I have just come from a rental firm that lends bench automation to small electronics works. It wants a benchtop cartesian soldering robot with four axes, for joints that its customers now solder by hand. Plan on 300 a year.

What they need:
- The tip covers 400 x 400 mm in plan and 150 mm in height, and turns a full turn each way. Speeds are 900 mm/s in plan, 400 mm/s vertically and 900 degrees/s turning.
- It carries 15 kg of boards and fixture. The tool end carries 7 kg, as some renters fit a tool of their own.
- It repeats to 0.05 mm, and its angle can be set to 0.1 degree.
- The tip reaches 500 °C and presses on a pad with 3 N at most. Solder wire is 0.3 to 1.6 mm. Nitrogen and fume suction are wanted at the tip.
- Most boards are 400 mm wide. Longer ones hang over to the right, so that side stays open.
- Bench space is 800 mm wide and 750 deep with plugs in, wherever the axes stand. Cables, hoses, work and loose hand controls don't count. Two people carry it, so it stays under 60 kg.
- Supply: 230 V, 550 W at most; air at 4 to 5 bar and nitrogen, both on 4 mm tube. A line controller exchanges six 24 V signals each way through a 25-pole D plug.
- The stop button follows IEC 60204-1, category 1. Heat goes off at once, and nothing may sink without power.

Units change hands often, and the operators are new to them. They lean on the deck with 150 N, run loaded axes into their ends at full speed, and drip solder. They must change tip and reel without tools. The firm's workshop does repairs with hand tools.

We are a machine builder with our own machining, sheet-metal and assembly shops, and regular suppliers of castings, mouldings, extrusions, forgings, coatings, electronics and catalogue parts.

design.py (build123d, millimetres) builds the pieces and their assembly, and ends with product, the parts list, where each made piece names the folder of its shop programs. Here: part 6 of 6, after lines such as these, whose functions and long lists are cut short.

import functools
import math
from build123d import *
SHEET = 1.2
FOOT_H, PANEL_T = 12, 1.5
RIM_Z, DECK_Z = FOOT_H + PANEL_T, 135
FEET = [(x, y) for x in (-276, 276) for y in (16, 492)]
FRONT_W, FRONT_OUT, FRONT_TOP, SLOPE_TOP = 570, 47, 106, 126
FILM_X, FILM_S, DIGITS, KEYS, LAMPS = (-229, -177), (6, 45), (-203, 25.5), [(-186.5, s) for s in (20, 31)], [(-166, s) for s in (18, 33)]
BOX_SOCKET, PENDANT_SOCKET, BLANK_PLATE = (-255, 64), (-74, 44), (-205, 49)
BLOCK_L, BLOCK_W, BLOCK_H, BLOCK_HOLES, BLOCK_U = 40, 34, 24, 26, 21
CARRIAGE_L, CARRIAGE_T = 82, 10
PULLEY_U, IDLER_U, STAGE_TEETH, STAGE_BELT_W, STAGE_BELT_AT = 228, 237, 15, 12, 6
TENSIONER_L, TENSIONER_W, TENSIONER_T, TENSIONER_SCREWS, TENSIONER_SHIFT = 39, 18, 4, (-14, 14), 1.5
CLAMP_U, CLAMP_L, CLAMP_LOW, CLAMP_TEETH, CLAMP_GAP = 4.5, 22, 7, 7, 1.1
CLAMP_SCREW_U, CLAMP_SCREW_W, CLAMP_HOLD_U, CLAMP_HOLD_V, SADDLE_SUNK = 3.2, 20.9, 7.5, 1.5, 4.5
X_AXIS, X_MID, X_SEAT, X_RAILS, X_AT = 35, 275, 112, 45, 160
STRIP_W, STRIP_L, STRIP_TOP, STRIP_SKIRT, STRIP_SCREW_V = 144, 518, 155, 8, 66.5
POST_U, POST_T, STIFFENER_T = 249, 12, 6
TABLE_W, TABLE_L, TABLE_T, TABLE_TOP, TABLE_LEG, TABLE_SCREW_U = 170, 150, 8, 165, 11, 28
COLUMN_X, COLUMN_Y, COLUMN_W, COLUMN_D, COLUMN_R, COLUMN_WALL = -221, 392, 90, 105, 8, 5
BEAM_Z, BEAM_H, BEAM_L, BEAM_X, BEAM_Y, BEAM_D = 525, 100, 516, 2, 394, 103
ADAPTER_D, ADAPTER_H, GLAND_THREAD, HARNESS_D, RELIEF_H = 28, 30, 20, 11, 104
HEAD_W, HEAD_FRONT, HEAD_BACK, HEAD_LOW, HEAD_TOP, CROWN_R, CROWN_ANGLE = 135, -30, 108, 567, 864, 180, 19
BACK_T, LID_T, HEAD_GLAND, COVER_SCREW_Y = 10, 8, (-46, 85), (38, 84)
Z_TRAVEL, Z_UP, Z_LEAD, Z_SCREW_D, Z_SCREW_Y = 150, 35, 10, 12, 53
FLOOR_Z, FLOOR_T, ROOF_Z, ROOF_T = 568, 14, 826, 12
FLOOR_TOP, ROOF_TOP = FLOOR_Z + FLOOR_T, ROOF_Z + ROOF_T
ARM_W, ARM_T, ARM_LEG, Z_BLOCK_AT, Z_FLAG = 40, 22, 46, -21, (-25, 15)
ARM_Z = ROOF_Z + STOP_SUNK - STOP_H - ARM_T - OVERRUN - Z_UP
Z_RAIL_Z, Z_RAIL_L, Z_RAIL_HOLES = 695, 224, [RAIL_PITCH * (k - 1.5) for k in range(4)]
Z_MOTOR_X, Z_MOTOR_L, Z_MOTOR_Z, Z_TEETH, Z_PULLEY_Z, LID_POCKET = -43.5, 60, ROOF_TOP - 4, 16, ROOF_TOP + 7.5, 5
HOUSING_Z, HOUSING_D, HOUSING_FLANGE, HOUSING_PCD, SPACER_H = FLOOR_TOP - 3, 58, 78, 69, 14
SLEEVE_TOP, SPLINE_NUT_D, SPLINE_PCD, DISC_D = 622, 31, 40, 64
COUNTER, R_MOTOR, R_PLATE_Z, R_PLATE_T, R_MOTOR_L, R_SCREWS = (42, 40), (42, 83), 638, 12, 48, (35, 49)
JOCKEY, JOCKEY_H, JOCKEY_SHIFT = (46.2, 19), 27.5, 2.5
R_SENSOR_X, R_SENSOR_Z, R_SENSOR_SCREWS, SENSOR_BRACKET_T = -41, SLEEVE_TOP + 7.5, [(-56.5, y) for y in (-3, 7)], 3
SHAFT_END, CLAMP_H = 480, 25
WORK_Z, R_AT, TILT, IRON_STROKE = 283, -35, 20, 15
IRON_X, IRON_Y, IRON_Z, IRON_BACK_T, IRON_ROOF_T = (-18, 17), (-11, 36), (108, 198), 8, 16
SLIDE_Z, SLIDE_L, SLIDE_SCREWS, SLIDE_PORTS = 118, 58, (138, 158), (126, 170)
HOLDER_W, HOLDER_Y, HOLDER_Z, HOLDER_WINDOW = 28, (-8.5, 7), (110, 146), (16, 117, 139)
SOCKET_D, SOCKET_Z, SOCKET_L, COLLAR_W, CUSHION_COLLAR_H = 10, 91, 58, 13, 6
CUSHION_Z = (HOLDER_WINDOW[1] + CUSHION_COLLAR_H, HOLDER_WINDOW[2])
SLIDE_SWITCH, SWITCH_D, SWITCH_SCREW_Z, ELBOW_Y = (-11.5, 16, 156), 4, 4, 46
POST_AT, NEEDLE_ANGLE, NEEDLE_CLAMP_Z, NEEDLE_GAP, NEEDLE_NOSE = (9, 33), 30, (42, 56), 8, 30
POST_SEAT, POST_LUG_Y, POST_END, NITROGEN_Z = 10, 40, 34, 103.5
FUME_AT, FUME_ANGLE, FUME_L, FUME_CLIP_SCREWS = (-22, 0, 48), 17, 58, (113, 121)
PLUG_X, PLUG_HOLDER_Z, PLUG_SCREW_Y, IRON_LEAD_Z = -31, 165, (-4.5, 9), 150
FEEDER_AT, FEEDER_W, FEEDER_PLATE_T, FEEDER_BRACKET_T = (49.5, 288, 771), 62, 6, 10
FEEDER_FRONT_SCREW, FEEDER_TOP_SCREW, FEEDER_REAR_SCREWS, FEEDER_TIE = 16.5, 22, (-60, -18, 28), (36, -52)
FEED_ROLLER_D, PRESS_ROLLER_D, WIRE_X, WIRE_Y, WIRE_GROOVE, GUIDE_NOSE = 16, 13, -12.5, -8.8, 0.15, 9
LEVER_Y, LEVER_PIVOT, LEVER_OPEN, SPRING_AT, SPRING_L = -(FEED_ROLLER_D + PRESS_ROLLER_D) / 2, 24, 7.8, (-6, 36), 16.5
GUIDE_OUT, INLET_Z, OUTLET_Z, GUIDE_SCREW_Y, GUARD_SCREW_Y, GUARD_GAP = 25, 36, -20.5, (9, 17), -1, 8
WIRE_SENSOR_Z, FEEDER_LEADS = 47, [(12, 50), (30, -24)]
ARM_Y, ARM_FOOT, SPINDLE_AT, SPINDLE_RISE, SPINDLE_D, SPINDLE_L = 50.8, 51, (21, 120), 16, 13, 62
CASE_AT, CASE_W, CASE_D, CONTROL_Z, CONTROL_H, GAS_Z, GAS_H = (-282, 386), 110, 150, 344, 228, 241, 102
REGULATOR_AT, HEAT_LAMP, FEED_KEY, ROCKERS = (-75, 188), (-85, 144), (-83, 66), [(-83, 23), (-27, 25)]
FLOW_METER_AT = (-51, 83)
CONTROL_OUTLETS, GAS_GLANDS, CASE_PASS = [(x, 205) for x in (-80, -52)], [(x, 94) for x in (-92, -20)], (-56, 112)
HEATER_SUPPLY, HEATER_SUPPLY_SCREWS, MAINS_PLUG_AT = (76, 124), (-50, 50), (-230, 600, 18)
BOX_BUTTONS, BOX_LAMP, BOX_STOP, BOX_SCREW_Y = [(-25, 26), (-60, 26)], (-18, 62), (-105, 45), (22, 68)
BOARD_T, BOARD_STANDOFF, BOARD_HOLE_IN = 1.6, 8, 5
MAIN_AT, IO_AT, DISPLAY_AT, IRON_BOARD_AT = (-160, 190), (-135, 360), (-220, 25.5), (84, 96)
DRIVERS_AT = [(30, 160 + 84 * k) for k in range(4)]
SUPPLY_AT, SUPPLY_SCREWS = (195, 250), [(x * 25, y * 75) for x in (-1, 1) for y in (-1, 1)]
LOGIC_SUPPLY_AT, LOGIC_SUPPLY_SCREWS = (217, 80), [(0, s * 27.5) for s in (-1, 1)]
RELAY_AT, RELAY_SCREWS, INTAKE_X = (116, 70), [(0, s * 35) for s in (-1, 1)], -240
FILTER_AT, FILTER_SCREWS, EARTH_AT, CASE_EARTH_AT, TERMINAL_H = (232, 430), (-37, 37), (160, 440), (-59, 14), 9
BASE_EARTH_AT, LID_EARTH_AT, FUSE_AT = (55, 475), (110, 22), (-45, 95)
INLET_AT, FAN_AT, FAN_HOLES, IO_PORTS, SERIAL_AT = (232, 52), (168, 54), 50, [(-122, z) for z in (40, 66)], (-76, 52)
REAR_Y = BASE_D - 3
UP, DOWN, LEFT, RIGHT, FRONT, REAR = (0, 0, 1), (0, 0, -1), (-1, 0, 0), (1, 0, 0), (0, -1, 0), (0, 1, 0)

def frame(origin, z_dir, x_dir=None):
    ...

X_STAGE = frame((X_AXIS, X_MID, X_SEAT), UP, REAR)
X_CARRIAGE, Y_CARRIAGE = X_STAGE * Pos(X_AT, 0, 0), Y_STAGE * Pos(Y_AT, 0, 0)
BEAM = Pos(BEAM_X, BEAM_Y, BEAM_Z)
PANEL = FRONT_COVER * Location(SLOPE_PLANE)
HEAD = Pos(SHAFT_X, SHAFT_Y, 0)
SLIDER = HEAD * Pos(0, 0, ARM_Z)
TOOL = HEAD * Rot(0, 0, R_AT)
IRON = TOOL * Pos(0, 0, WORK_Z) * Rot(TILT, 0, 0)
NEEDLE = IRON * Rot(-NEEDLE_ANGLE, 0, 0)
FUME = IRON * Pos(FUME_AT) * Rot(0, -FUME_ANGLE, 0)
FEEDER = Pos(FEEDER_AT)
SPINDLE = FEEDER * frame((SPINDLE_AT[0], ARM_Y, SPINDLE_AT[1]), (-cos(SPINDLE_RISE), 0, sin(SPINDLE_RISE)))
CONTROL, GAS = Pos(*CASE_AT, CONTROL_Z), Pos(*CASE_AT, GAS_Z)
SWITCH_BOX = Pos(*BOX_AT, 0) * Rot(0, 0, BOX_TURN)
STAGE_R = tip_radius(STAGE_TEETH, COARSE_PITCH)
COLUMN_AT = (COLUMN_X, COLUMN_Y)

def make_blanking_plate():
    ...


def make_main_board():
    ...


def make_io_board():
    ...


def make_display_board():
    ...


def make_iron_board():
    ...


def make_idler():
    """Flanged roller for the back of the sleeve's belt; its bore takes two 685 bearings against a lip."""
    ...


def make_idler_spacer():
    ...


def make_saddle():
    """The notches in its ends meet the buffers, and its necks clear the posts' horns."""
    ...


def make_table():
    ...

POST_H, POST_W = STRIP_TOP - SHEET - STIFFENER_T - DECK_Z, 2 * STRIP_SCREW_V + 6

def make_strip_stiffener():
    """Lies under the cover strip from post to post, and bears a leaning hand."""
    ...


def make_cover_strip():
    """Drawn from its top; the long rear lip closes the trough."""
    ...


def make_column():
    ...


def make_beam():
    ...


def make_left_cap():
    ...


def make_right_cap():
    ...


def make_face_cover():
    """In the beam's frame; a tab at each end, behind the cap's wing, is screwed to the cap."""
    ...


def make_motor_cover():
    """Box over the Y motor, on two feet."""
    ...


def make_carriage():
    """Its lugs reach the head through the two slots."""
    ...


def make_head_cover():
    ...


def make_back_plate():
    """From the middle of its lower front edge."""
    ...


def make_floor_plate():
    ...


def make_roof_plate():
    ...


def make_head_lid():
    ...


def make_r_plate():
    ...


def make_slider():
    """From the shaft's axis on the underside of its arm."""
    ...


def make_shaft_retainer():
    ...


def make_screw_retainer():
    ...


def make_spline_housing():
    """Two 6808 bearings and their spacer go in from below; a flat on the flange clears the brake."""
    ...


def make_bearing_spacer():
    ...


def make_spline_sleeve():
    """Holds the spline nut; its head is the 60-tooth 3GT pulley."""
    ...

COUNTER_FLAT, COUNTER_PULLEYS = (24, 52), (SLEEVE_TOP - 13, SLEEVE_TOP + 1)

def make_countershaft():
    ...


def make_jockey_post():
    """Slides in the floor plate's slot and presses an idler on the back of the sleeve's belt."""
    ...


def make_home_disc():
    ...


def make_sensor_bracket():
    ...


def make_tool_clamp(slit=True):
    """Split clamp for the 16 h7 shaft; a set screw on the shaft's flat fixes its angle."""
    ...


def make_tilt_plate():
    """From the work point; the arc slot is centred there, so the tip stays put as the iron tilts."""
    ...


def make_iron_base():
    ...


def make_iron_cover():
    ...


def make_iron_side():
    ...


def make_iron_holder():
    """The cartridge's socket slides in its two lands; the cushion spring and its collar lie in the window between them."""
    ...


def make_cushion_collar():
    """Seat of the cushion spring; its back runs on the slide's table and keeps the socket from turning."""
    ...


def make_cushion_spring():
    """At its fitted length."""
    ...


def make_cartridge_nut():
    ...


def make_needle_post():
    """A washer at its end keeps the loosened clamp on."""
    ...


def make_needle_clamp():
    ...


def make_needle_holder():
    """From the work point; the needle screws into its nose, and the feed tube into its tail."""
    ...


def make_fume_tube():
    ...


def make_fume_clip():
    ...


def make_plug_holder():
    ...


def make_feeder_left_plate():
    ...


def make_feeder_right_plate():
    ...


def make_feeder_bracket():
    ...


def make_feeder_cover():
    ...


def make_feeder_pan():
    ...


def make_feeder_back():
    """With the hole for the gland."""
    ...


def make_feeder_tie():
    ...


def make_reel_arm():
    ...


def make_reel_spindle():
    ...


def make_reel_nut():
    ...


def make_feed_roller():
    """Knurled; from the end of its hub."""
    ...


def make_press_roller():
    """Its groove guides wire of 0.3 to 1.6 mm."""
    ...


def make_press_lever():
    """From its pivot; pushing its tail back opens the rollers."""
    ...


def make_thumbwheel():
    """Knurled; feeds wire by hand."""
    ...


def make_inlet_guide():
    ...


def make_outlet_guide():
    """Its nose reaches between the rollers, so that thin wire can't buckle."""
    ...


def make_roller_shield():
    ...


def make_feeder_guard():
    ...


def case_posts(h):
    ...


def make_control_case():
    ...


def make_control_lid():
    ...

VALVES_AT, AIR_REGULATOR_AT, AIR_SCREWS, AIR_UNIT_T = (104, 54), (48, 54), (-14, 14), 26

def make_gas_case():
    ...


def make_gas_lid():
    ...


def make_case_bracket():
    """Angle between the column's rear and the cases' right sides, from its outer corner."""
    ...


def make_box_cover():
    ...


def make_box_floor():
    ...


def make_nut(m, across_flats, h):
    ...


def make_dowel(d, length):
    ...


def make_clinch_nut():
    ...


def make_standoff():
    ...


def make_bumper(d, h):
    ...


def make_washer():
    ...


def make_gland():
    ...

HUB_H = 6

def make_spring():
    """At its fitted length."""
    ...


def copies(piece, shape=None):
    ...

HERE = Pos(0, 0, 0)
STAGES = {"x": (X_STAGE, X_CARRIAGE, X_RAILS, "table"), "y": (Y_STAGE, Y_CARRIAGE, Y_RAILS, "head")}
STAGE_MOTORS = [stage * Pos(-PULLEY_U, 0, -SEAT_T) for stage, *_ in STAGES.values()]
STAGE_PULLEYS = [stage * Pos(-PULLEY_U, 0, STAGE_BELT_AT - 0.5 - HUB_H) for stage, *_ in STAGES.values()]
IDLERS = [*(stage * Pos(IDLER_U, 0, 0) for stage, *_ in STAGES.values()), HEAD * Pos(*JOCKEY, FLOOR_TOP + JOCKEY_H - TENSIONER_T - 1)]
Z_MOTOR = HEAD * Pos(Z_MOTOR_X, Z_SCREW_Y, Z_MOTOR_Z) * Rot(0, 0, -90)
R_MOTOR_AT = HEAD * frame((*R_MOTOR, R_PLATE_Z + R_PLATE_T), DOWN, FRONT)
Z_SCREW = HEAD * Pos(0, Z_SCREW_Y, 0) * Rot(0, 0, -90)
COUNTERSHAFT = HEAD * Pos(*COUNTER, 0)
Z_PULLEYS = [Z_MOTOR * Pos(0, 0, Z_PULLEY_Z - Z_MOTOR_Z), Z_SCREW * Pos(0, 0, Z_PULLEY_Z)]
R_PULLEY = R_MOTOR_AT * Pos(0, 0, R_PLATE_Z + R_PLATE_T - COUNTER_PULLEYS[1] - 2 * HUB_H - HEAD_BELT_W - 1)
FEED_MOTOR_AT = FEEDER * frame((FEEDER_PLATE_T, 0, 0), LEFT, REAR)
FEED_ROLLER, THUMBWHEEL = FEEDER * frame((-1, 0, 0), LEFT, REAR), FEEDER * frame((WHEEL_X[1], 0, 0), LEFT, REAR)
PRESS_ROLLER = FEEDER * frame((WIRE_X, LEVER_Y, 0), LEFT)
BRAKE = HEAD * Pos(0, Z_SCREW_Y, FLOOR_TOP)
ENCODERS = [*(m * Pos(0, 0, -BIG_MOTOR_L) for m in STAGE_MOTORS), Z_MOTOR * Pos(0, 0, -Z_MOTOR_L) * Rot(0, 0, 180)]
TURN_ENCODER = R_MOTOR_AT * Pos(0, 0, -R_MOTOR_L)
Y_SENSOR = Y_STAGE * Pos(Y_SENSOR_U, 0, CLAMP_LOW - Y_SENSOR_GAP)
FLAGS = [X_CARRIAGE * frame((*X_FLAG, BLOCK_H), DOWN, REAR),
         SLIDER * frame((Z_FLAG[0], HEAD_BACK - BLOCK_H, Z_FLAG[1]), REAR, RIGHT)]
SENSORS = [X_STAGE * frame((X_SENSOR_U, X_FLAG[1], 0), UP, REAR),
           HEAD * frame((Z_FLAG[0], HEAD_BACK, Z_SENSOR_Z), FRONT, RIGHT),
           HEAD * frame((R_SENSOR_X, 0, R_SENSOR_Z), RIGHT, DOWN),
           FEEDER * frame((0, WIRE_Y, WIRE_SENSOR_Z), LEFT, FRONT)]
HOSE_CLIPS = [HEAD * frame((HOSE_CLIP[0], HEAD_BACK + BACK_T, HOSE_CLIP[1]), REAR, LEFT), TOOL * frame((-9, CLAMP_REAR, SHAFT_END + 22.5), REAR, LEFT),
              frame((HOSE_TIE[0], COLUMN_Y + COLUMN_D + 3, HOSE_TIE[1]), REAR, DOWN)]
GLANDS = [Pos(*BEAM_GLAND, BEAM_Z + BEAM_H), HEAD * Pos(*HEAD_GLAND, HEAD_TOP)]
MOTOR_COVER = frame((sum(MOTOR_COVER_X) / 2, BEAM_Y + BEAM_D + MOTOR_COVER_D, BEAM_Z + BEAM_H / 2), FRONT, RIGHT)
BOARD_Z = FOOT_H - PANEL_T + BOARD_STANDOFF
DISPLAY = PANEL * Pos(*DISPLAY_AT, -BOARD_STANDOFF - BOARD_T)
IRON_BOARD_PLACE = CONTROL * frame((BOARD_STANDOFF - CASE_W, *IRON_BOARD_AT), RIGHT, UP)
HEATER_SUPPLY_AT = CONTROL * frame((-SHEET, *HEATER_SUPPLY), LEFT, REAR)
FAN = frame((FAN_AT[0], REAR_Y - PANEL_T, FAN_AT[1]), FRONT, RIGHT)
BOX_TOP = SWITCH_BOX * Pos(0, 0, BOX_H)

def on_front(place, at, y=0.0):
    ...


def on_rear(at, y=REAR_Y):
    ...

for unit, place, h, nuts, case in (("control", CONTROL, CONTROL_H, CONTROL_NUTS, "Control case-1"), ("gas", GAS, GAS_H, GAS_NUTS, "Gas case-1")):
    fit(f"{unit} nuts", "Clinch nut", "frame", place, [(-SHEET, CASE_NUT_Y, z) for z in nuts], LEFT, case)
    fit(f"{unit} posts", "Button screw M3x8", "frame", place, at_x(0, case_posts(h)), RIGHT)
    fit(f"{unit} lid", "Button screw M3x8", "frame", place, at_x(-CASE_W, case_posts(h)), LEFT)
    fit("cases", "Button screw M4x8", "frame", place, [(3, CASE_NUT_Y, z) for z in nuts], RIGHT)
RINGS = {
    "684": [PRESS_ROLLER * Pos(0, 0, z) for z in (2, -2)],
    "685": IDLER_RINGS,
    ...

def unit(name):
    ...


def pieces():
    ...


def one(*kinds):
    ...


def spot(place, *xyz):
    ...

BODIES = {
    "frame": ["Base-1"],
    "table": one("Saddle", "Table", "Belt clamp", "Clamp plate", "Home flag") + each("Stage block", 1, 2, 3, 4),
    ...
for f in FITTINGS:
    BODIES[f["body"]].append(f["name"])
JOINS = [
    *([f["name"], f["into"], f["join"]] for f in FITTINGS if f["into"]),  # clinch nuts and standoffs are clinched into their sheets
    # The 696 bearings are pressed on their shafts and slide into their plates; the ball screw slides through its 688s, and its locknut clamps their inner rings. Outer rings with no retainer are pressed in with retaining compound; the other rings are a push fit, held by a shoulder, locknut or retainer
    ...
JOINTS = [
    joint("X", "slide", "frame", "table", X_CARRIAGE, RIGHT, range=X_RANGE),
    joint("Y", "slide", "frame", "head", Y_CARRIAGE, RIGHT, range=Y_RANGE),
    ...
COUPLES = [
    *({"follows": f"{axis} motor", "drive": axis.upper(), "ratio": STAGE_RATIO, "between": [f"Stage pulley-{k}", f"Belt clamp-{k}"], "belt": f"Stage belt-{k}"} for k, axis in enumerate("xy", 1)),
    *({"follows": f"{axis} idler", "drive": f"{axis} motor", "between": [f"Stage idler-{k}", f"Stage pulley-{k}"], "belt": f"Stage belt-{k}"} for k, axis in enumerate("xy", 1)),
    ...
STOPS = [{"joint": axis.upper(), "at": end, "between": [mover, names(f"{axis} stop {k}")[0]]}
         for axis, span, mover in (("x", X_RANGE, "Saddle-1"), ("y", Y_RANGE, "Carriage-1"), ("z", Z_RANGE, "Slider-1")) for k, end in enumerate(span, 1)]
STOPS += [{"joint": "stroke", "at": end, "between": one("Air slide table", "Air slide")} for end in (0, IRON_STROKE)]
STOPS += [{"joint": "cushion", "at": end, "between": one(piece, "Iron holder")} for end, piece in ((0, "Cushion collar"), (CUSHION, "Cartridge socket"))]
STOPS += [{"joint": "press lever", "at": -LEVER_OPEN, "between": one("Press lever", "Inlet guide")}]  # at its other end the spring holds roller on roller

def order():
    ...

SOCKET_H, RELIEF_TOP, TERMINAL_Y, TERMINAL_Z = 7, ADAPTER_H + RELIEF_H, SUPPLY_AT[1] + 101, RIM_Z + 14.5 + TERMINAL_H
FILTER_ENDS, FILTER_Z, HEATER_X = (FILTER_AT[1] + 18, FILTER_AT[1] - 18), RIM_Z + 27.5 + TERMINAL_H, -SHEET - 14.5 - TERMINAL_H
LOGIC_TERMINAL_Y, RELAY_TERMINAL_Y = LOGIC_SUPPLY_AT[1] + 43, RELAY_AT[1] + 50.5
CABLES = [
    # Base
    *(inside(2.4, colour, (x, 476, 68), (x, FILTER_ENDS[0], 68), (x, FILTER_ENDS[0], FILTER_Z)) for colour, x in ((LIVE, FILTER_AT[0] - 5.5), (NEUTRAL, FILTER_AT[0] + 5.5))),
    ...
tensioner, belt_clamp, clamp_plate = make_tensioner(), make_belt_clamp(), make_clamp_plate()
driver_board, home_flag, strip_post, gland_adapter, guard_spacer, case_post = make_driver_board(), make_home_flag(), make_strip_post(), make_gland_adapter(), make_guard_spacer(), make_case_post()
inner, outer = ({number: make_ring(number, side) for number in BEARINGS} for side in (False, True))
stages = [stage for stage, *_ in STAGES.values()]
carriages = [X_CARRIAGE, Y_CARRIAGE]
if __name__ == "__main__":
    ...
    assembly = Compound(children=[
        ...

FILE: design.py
        on_front(HERE, BLANK_PLATE, -FRONT_OUT) * make_blanking_plate(),  # Blanking plate-1
        *[Pos(x, y, 0) * unit("Foot") for x, y in FEET],  # Foot
        Pos(*MAIN_AT, BOARD_Z) * make_main_board(),  # Main board-1
        Pos(*IO_AT, BOARD_Z) * make_io_board(),  # IO board-1
        *[Pos(*at, BOARD_Z) * driver_board for at in DRIVERS_AT],  # Driver board
        DISPLAY * make_display_board(),  # Display board-1
        PANEL * Pos(*DIGITS, -BOARD_STANDOFF) * unit("Digits"),  # Digits-1
        *[PANEL * Pos(*at, -BOARD_STANDOFF) * unit("Key") for at in KEYS],  # Key
        PANEL * Pos(*LAMPS[0], 0) * unit("Amber lamp"),  # Amber lamp-1
        PANEL * Pos(*LAMPS[1], 0) * unit("Dark lamp"),  # Dark lamp-1
        on_front(HERE, BOX_SOCKET, SHEET - FRONT_OUT) * unit("Socket 15"),  # Socket 15-1
        on_front(HERE, BOX_SOCKET, SHEET - FRONT_OUT) * unit("Plug 15"),  # Plug 15-1
        *[at * unit("Socket 25") for at in (on_front(HERE, PENDANT_SOCKET, SHEET - FRONT_OUT), *(on_rear(p, REAR_Y - PANEL_T) for p in IO_PORTS))],  # Socket 25
        *[at * unit("Plug 25") for at in (on_front(HERE, PENDANT_SOCKET, SHEET - FRONT_OUT), on_rear(IO_PORTS[1], REAR_Y - PANEL_T))],  # Plug 25
        Pos(*SUPPLY_AT, RIM_Z) * unit("Power supply"),  # Power supply-1
        Pos(*LOGIC_SUPPLY_AT, RIM_Z) * unit("Logic supply"),  # Logic supply-1
        Pos(LOGIC_SUPPLY_AT[0], LOGIC_TERMINAL_Y, RIM_Z + 16) * unit("Logic terminals"),  # Logic terminals-1
        Pos(*RELAY_AT, RIM_Z) * unit("Safety relay"),  # Safety relay-1
        Pos(RELAY_AT[0], RELAY_TERMINAL_Y, RIM_Z + 16) * unit("Relay terminals"),  # Relay terminals-1
        Pos(*FILTER_AT, RIM_Z) * unit("Mains filter"),  # Mains filter-1
        Pos(SUPPLY_AT[0], TERMINAL_Y, RIM_Z + 16) * unit("Supply terminals"),  # Supply terminals-1
        *[Pos(FILTER_AT[0], y, RIM_Z + 29) * unit("Filter terminals") for y in FILTER_ENDS],  # Filter terminals
        *copies("Lock washer", unit("Lock washer")),  # Lock washer
        on_rear(INLET_AT) * unit("Mains inlet"),  # Mains inlet-1
        on_rear(SERIAL_AT) * unit("Serial jack"),  # Serial jack-1
        FAN * unit("Fan"),  # Fan-1
        *[stage * Pos(0, s * rails, 0) * unit("Stage rail") for stage, _, rails, _ in STAGES.values() for s in (-1, 1)],  # Stage rail
        *[carriage * Pos(i * BLOCK_U, j * rails, 0) * unit("Stage block") for _, carriage, rails, _ in STAGES.values() for i in (-1, 1) for j in (-1, 1)],  # Stage block
        *[at * unit("Stage motor") for at in STAGE_MOTORS],  # Stage motor
        *[at * unit("Stage rotor") for at in STAGE_MOTORS],  # Stage rotor
        *[at * unit("Encoder") for at in ENCODERS],  # Encoder
        TURN_ENCODER * unit("Turn encoder"),  # Turn encoder-1
        *[at * unit("Stage pulley") for at in STAGE_PULLEYS],  # Stage pulley
        *[stage * Pos(0, 0, STAGE_BELT_AT) * unit("Stage belt") for stage in stages],  # Stage belt
        *[at * tensioner for at in IDLERS[:2]],  # Tensioner
        *[at * Pos(0, 0, TENSIONER_T + 1) * unit("Stage idler") for at in IDLERS[:2]],  # Stage idler
        *[at * Pos(0, 0, TENSIONER_T + 1) * unit("Stage idler hub") for at in IDLERS[:2]],  # Stage idler hub
        IDLERS[2] * Pos(0, 0, TENSIONER_T + 0.5) * make_idler(),  # Idler-1
        IDLERS[2] * Pos(0, 0, TENSIONER_T + 6) * make_idler_spacer(),  # Idler spacer-1
        *[at * Pos(CLAMP_U, 0, 0) * belt_clamp for at in carriages],  # Belt clamp
        *[at * frame((CLAMP_U, STAGE_R + CLAMP_GAP + SHEET, CLAMP_SCREW_W), FRONT, RIGHT) * clamp_plate for at in carriages],  # Clamp plate
        *[at * home_flag for at in FLAGS],  # Home flag
        *[at * unit("Photo sensor") for at in SENSORS],  # Photo sensor
        Y_SENSOR * unit("Proximity sensor"),  # Proximity sensor-1
        X_CARRIAGE * Pos(0, 0, BLOCK_H) * make_saddle(),  # Saddle-1
        X_CARRIAGE * Pos(0, 0, BLOCK_H + CARRIAGE_T) * make_table(),  # Table-1
        *[X_STAGE * Rot(0, 0, turn) * Pos(-POST_U, 0, DECK_Z - X_SEAT) * strip_post for turn in (0, 180)],  # Strip post
        X_STAGE * Pos(0, 0, DECK_Z + POST_H - X_SEAT) * make_strip_stiffener(),  # Strip stiffener-1
        X_STAGE * Pos(0, 0, STRIP_TOP - X_SEAT) * make_cover_strip(),  # Cover strip-1
        Pos(*COLUMN_AT, DECK_Z) * make_column(),  # Column-1
        BEAM * make_beam(),  # Beam-1
        BEAM * Pos(-BEAM_L / 2, 0, 0) * make_left_cap(),  # Left cap-1
        BEAM * Pos(BEAM_L / 2, 0, 0) * make_right_cap(),  # Right cap-1
        BEAM * make_face_cover(),  # Face cover-1
        MOTOR_COVER * make_motor_cover(),  # Motor cover-1
        Y_CARRIAGE * Pos(0, 0, BLOCK_H) * make_carriage(),  # Carriage-1
        *[at * gland_adapter for at in GLANDS],  # Gland adapter
        *[at * Pos(0, 0, ADAPTER_H) * unit("Strain relief") for at in GLANDS],  # Strain relief
        HEAD * Pos(0, HEAD_BACK, BEAM_Z) * make_back_plate(),  # Back plate-1
        HEAD * Pos(0, 0, FLOOR_Z) * make_floor_plate(),  # Floor plate-1
        HEAD * Pos(0, 0, ROOF_Z) * make_roof_plate(),  # Roof plate-1
        HEAD * Pos(0, 0, R_PLATE_Z) * make_r_plate(),  # R plate-1
        HEAD * Pos(0, 0, HEAD_TOP - LID_T) * make_head_lid(),  # Head lid-1
        HEAD * Pos(0, 0, HEAD_LOW) * make_head_cover(),  # Head cover-1
        *[at * unit("Hose clip") for at in HOSE_CLIPS],  # Hose clip
        HEAD * frame((0, HEAD_BACK, Z_RAIL_Z), FRONT, UP) * unit("Z rail"),  # Z rail-1
        SLIDER * frame((0, HEAD_BACK, Z_BLOCK_AT), FRONT, UP) * unit("Z block"),  # Z block-1
        SLIDER * make_slider(),  # Slider-1
        SLIDER * Pos(0, 0, ARM_T) * make_shaft_retainer(),  # Shaft retainer-1
        SLIDER * Pos(0, Z_SCREW_Y, 0) * unit("Ball nut"),  # Ball nut-1
        Z_SCREW * Pos(0, 0, FLOOR_TOP) * unit("Ball screw"),  # Ball screw-1
        HEAD * Pos(0, Z_SCREW_Y, ROOF_TOP) * make_screw_retainer(),  # Screw retainer-1
        Z_SCREW * Pos(0, 0, ROOF_TOP) * unit("Locknut M8"),  # Locknut M8-1
        Z_MOTOR * unit("Z motor"),  # Z motor-1
        Z_MOTOR * unit("Z rotor"),  # Z rotor-1
        BRAKE * unit("Brake"),  # Brake-1
        Z_SCREW * Pos(0, 0, FLOOR_TOP) * unit("Brake hub"),  # Brake hub-1
        Z_PULLEYS[0] * unit("Z motor pulley"),  # Z motor pulley-1
        Z_PULLEYS[1] * unit("Z screw pulley"),  # Z screw pulley-1
        HEAD * Pos(0, 0, Z_PULLEY_Z + HUB_H + 0.5) * unit("Z belt"),  # Z belt-1
        HEAD * Pos(0, 0, HOUSING_Z) * make_spline_housing(),  # Spline housing-1
        HEAD * Pos(0, 0, HOUSING_Z + 7) * make_bearing_spacer(),  # Bearing spacer-1
        TOOL * Pos(0, 0, HOUSING_Z) * make_spline_sleeve(),  # Spline sleeve-1
        TOOL * frame((0, 0, HOUSING_Z), DOWN) * unit("Locknut M40"),  # Locknut M40-1
        TOOL * Pos(0, 0, SLEEVE_TOP) * unit("Spline nut"),  # Spline nut-1
        TOOL * Pos(0, 0, SLEEVE_TOP + 7) * make_home_disc(),  # Home disc-1
        TOOL * Pos(0, 0, SHAFT_END) * unit("Spline shaft"),  # Spline shaft-1
        TOOL * Pos(0, 0, ARM_Z + ARM_T) * unit("Locknut M12"),  # Locknut M12-1
        HEAD * Pos(0, 0, FLOOR_Z + 1) * unit("Wiper"),  # Wiper-1
        HEAD * Pos(R_SENSOR_X, 0, FLOOR_TOP) * make_sensor_bracket(),  # Sensor bracket-1
        COUNTERSHAFT * Pos(0, 0, FLOOR_TOP) * make_countershaft(),  # Countershaft-1
        COUNTERSHAFT * Pos(0, 0, COUNTER_PULLEYS[0]) * unit("Small counter pulley"),  # Small counter pulley-1
        COUNTERSHAFT * Pos(0, 0, COUNTER_PULLEYS[1]) * unit("Large counter pulley"),  # Large counter pulley-1
        R_MOTOR_AT * unit("R motor"),  # R motor-1
        R_MOTOR_AT * unit("R rotor"),  # R rotor-1
        R_PULLEY * unit("R motor pulley"),  # R motor pulley-1
        HEAD * Pos(*JOCKEY, FLOOR_TOP) * make_jockey_post(),  # Jockey post-1
        HEAD * Pos(0, 0, COUNTER_PULLEYS[0] + HUB_H + 0.5) * unit("Sleeve belt"),  # Sleeve belt-1
        HEAD * Pos(0, 0, COUNTER_PULLEYS[1] + HUB_H + 0.5) * unit("R motor belt"),  # R motor belt-1
        *[at * inner["684"] for at in RINGS["684"]],  # Inner 684
        *[at * outer["684"] for at in RINGS["684"]],  # Outer 684
        *[at * inner["685"] for at in RINGS["685"]],  # Inner 685
        *[at * outer["685"] for at in RINGS["685"]],  # Outer 685
        *[at * inner["688"] for at in RINGS["688"]],  # Inner 688
        *[at * outer["688"] for at in RINGS["688"]],  # Outer 688
        *[at * inner["696"] for at in RINGS["696"]],  # Inner 696
        *[at * outer["696"] for at in RINGS["696"]],  # Outer 696
        *[at * inner["6001"] for at in RINGS["6001"]],  # Inner 6001
        *[at * outer["6001"] for at in RINGS["6001"]],  # Outer 6001
        *[at * inner["6808"] for at in RINGS["6808"]],  # Inner 6808
        *[at * outer["6808"] for at in RINGS["6808"]],  # Outer 6808
        TOOL * Pos(0, 0, SHAFT_END) * make_tool_clamp(),  # Tool clamp-1
        TOOL * Pos(IRON_X[0], 0, WORK_Z) * make_tilt_plate(),  # Tilt plate-1
        IRON * make_iron_base(),  # Iron base-1
        IRON * make_iron_cover(),  # Iron cover-1
        IRON * make_iron_side(),  # Iron side-1
        IRON * Pos(0, 0, SLIDE_Z) * unit("Air slide"),  # Air slide-1
        IRON * Pos(0, 0, SLIDE_Z) * unit("Air slide table"),  # Air slide table-1
        IRON * make_iron_holder(),  # Iron holder-1
        IRON * Pos(0, 0, HOLDER_WINDOW[1]) * make_cushion_collar(),  # Cushion collar-1
        IRON * Pos(0, 0, CUSHION_Z[0]) * make_cushion_spring(),  # Cushion spring-1
        IRON * Pos(SLIDE_SWITCH) * unit("Slide switch"),  # Slide switch-1
        IRON * Pos(0, 0, SOCKET_Z) * unit("Cartridge socket"),  # Cartridge socket-1
        IRON * Pos(0, 0, IRON_STROKE) * unit("Cartridge"),  # Cartridge-1
        IRON * Pos(0, 0, SOCKET_Z - 7) * make_cartridge_nut(),  # Cartridge nut-1
        IRON * Pos(*POST_AT, IRON_Z[0]) * make_needle_post(),  # Needle post-1
        IRON * make_needle_clamp(),  # Needle clamp-1
        NEEDLE * make_needle_holder(),  # Needle holder-1
        NEEDLE * Pos(0, 0, NEEDLE_GAP) * unit("Needle"),  # Needle-1
        IRON * make_fume_clip(),  # Fume clip-1
        FUME * make_fume_tube(),  # Fume tube-1
        IRON * make_plug_holder(),  # Plug holder-1
        IRON * Pos(PLUG_X, 0, PLUG_HOLDER_Z) * unit("Heater plug"),  # Heater plug-1
        FEEDER * make_feeder_left_plate(),  # Feeder left plate-1
        FEEDER * Pos(FEEDER_W - FEEDER_PLATE_T, 0, 0) * make_feeder_right_plate(),  # Feeder right plate-1
        FEEDER * Pos(FEEDER_W, 0, 0) * make_feeder_bracket(),  # Feeder bracket-1
        FEEDER * make_feeder_cover(),  # Feeder cover-1
        FEEDER * make_feeder_pan(),  # Feeder pan-1
        FEEDER * make_feeder_back(),  # Feeder back-1
        FEEDER * frame((FEEDER_PLATE_T, *FEEDER_TIE), RIGHT) * make_feeder_tie(),  # Feeder tie-1
        FEEDER * Pos(0, ARM_Y, 0) * make_reel_arm(),  # Reel arm-1
        SPINDLE * make_reel_spindle(),  # Reel spindle-1
        SPINDLE * Pos(0, 0, SPINDLE_L) * make_reel_nut(),  # Reel nut-1
        FEED_MOTOR_AT * unit("Feed motor"),  # Feed motor-1
        FEED_MOTOR_AT * unit("Feed rotor"),  # Feed rotor-1
        FEED_ROLLER * make_feed_roller(),  # Feed roller-1
        THUMBWHEEL * make_thumbwheel(),  # Thumbwheel-1
        FEEDER * Pos(0, LEVER_Y, LEVER_PIVOT) * make_press_lever(),  # Press lever-1
        FEEDER * frame((-9.1, LEVER_Y, LEVER_PIVOT), LEFT) * unit("Lever pivot"),  # Lever pivot-1
        PRESS_ROLLER * make_press_roller(),  # Press roller-1
        PRESS_ROLLER * Pos(0, 0, 6) * unit("Roller axle"),  # Roller axle-1
        *[FEEDER * frame((0, *at), LEFT) * unit("Feeder grommet") for at in FEEDER_LEADS],  # Feeder grommet
        IRON * frame((IRON_X[0] - SHEET, 0, IRON_LEAD_Z), LEFT) * unit("Iron grommet"),  # Iron grommet-1
        CONTROL * Pos(*CASE_PASS, SHEET) * unit("Case grommet"),  # Case grommet-1
        frame(MAINS_PLUG_AT, RIGHT, UP) * unit("Mains plug"),  # Mains plug-1
        FEEDER * frame((SPRING_AT[0], LEVER_Y + 2, SPRING_AT[1]), REAR) * make_spring(),  # Spring-1
        FEEDER * Pos(0, 0, INLET_Z) * make_inlet_guide(),  # Inlet guide-1
        FEEDER * Pos(0, 0, OUTLET_Z) * make_outlet_guide(),  # Outlet guide-1
        FEEDER * frame((WIRE_X, WIRE_Y, OUTLET_Z - 6), DOWN) * unit("Jam sensor"),  # Jam sensor-1
        FEEDER * frame((-GUIDE_OUT - 2, 0, 0), RIGHT, REAR) * make_roller_shield(),  # Roller shield-1
        *[FEEDER * frame((-GUIDE_OUT - 2, GUARD_SCREW_Y, z), LEFT) * guard_spacer for z in (INLET_Z, OUTLET_Z)],  # Guard spacer
        FEEDER * frame((-GUIDE_OUT - GUARD_GAP - 4, 0, 0), RIGHT, REAR) * make_feeder_guard(),  # Feeder guard-1
        Pos(CASE_AT[0], COLUMN_Y + COLUMN_D, 0) * make_case_bracket(),  # Case bracket-1
        CONTROL * make_control_case(),  # Control case-1
        CONTROL * Pos(-CASE_W, 0, 0) * make_control_lid(),  # Control lid-1
        GAS * make_gas_case(),  # Gas case-1
        GAS * Pos(-CASE_W, 0, 0) * make_gas_lid(),  # Gas lid-1
        *[at * frame((-SHEET, y, z), LEFT) * case_post for at, h in ((CONTROL, CONTROL_H), (GAS, GAS_H)) for y, z in case_posts(h)],  # Case post
        IRON_BOARD_PLACE * make_iron_board(),  # Iron board-1
        HEATER_SUPPLY_AT * unit("Heater supply"),  # Heater supply-1
        HEATER_SUPPLY_AT * Pos(0, 73, 16) * unit("Heater terminals"),  # Heater terminals-1
        on_front(CONTROL, REGULATOR_AT) * unit("Regulator"),  # Regulator-1
        on_front(CONTROL, REGULATOR_AT) * unit("Regulator window"),  # Regulator window-1
        CONTROL * on_rear(FUSE_AT, CASE_D) * unit("Fuse holder"),  # Fuse holder-1
        on_front(CONTROL, HEAT_LAMP) * unit("Heat lamp"),  # Heat lamp-1
        on_front(CONTROL, FEED_KEY) * unit("Feed key"),  # Feed key-1
        *[on_front(CONTROL, at) * unit("Rocker switch") for at in ROCKERS],  # Rocker switch
        on_front(GAS, FLOW_METER_AT) * unit("Flow meter"),  # Flow meter-1
        on_front(GAS, FLOW_METER_AT) * unit("Meter window"),  # Meter window-1
        GAS * frame((-SHEET, *VALVES_AT), LEFT, UP) * unit("Valves"),  # Valves-1
        GAS * frame((-SHEET, *AIR_REGULATOR_AT), LEFT, UP) * unit("Air regulator"),  # Air regulator-1
        SWITCH_BOX * make_box_cover(),  # Box cover-1
        SWITCH_BOX * make_box_floor(),  # Box floor-1
        BOX_TOP * Pos(*BOX_BUTTONS[0], 0) * unit("Start button"),  # Start button-1
        BOX_TOP * Pos(*BOX_BUTTONS[1], 0) * unit("Select button"),  # Select button-1
        BOX_TOP * Pos(*BOX_LAMP, 0) * unit("Box lamp"),  # Box lamp-1
        BOX_TOP * Pos(*BOX_STOP, 0) * unit("Stop button"),  # Stop button-1
        *copies("Stop", unit("Stop")),  # Stop
        *copies("Box foot", make_bumper(10, 3)),  # Box foot
        *copies("Dowel 4x12", make_dowel(4, 12)),  # Dowel 4x12
        *copies("Dowel 4x16", make_dowel(4, 16)),  # Dowel 4x16
        *copies("Dowel 8x16", make_dowel(8, 16)),  # Dowel 8x16
        *copies("Clinch nut", make_clinch_nut()),  # Clinch nut
        *copies("Standoff", make_standoff()),  # Standoff
        *copies("Gland", make_gland()),  # Gland
        *copies("Gland nut", make_nut(12, 18, 6)),  # Gland nut
        *copies("Union nut", make_nut(10, 16, 5)),  # Union nut
        *copies("Nut M4", make_nut(4, 7, 3.2)),  # Nut M4
        *copies("Bulkhead union", unit("Bulkhead union")),  # Bulkhead union
        *copies("Hole plug", unit("Hole plug")),  # Hole plug
        *copies("Jack post", unit("Jack post")),  # Jack post
        *copies("Speed controller", unit("Speed controller")),  # Speed controller
        *copies("Buffer", unit("Buffer")),  # Buffer
        *copies("Washer", make_washer()),  # Washer
        *copies("Sensor nut", make_nut(8, 13, 4)),  # Sensor nut
        *copies("Thumb screw", unit("Thumb screw")),  # Thumb screw
        *copies("Button screw M3x6"),  # Button screw M3x6
        *copies("Button screw M3x8"),  # Button screw M3x8
        *copies("Button screw M3x10"),  # Button screw M3x10
        *copies("Button screw M3x12"),  # Button screw M3x12
        *copies("Button screw M3x14"),  # Button screw M3x14
        *copies("Button screw M3x16"),  # Button screw M3x16
        *copies("Button screw M3x20"),  # Button screw M3x20
        *copies("Button screw M4x6"),  # Button screw M4x6
        *copies("Button screw M4x8"),  # Button screw M4x8
        *copies("Button screw M4x10"),  # Button screw M4x10
        *copies("Button screw M4x12"),  # Button screw M4x12
        *copies("Button screw M4x16"),  # Button screw M4x16
        *copies("Button screw M4x20"),  # Button screw M4x20
        *copies("Button screw M5x8"),  # Button screw M5x8
        *copies("Cap screw M2.5x10"),  # Cap screw M2.5x10
        *copies("Cap screw M2.5x16"),  # Cap screw M2.5x16
        *copies("Cap screw M2.5x25"),  # Cap screw M2.5x25
        *copies("Cap screw M3x12"),  # Cap screw M3x12
        *copies("Cap screw M3x20"),  # Cap screw M3x20
        *copies("Cap screw M3x30"),  # Cap screw M3x30
        *copies("Cap screw M4x10"),  # Cap screw M4x10
        *copies("Cap screw M4x12"),  # Cap screw M4x12
        *copies("Cap screw M4x14"),  # Cap screw M4x14
        *copies("Cap screw M4x16"),  # Cap screw M4x16
        *copies("Cap screw M4x20"),  # Cap screw M4x20
        *copies("Cap screw M5x16"),  # Cap screw M5x16
        *copies("Cap screw M5x25"),  # Cap screw M5x25
        *copies("Cap screw M8x25"),  # Cap screw M8x25
        *copies("Cap screw M8x30"),  # Cap screw M8x30
        *copies("Hex screw M3x16"),  # Hex screw M3x16
        *copies("Set screw M2.5x3"),  # Set screw M2.5x3
        *copies("Set screw M3x4"),  # Set screw M3x4
        *copies("Set screw M3x6"),  # Set screw M3x6
        *copies("Set screw M4x12"),  # Set screw M4x12
        *copies("Strip screw M3x25"),  # Strip screw M3x25
    ])

    product = {
        "name": "Four-axis benchtop soldering robot, 400 x 400 x 150",
        "yearly": 300,
        "pieces": pieces(),
        "bodies": BODIES,
        "joins": JOINS,
        "joints": JOINTS,
        "stops": STOPS,
        "couples": COUPLES,
        "springs": [{"copy": "Spring-1", "from": ["press lever", spot(FEEDER, SPRING_AT[0], LEVER_Y + 2, SPRING_AT[1])], "to": ["head", spot(FEEDER, SPRING_AT[0], LEVER_Y + 2 + SPRING_L, SPRING_AT[1])]},
                    {"copy": "Cushion spring-1", "from": ["tip", spot(IRON, 0, 0, CUSHION_Z[0])], "to": ["iron", spot(IRON, 0, 0, CUSHION_Z[1])]}],
        "drives": [
            {"joint": "X", "by": ["Stage motor-1", "Stage rotor-1"], "rated": 60, "peak": 140, "speed": 900},
            {"joint": "Y", "by": ["Stage motor-2", "Stage rotor-2"], "rated": 60, "peak": 140, "speed": 900},
            {"joint": "Z", "by": one("Z motor", "Z rotor"), "rated": 120, "peak": 140, "speed": 400, "brake": True},
            {"joint": "R", "by": one("R motor", "R rotor"), "rated": 1.5, "peak": 2.5, "speed": 900},
            {"joint": "stroke", "by": one("Air slide", "Air slide table"), "rated": 22, "peak": 28, "speed": 100},  # at 4 and 5 bar
            {"joint": "feed", "by": one("Feed motor", "Feed rotor"), "rated": 0.05, "peak": 0.06, "speed": 360},
        ],
        "tools": [{"on": "Spline shaft-1", "at": spot(HEAD, 0, 0, SHAFT_END), "payload_kg": 7}, {"on": "Table-1", "at": spot(X_CARRIAGE, 0, 0, TABLE_TOP - X_SEAT), "payload_kg": 15}],
        "cables": CABLES,
        "order": order(),
        "beside": one("Box cover"),
        "carries": [{"on": ["Table-1"], "newtons": 147}, {"on": ["Spline shaft-1"], "newtons": 69}],
        "show": [
            {"move": {"X": -150, "Y": -190, "R": 35}, "seconds": 1.2},
            {"move": {"Z": -113}, "seconds": 0.6},
            {"move": {"stroke": IRON_STROKE, "feed": 90}, "seconds": 0.5},
            {"move": {"Y": -120, "feed": 360}, "seconds": 0.9, "steady": True},
            {"move": {"stroke": 0, "Z": -60}, "seconds": 0.4},
            {"move": {"X": -205, "R": 125}, "seconds": 0.6},
            {"move": {"Z": -113, "stroke": IRON_STROKE, "feed": 450}, "seconds": 0.6},
            {"move": {"Z": 0, "stroke": 0}, "seconds": 0.5},
            {"move": {"X": 0, "Y": 0, "R": 0}, "seconds": 1},
        ],
        "spec": {"grams": 54500, "volts": 230, "watts": 550, "hot": {"Cartridge-1": 500},
                 "flows": [{"of": "air", "bar": 0.2, "in": spot(FUME, 0, 0, 5), "out": spot(FUME, 0, 0, FUME_L - 12), "bore": 6},
                           {"of": "nitrogen", "bar": 0.3, "in": spot(IRON, 0, 12, NITROGEN_Z), "out": spot(IRON, 1.7, 0, IRON_STROKE + 9), "bore": 0.5}]},
    }
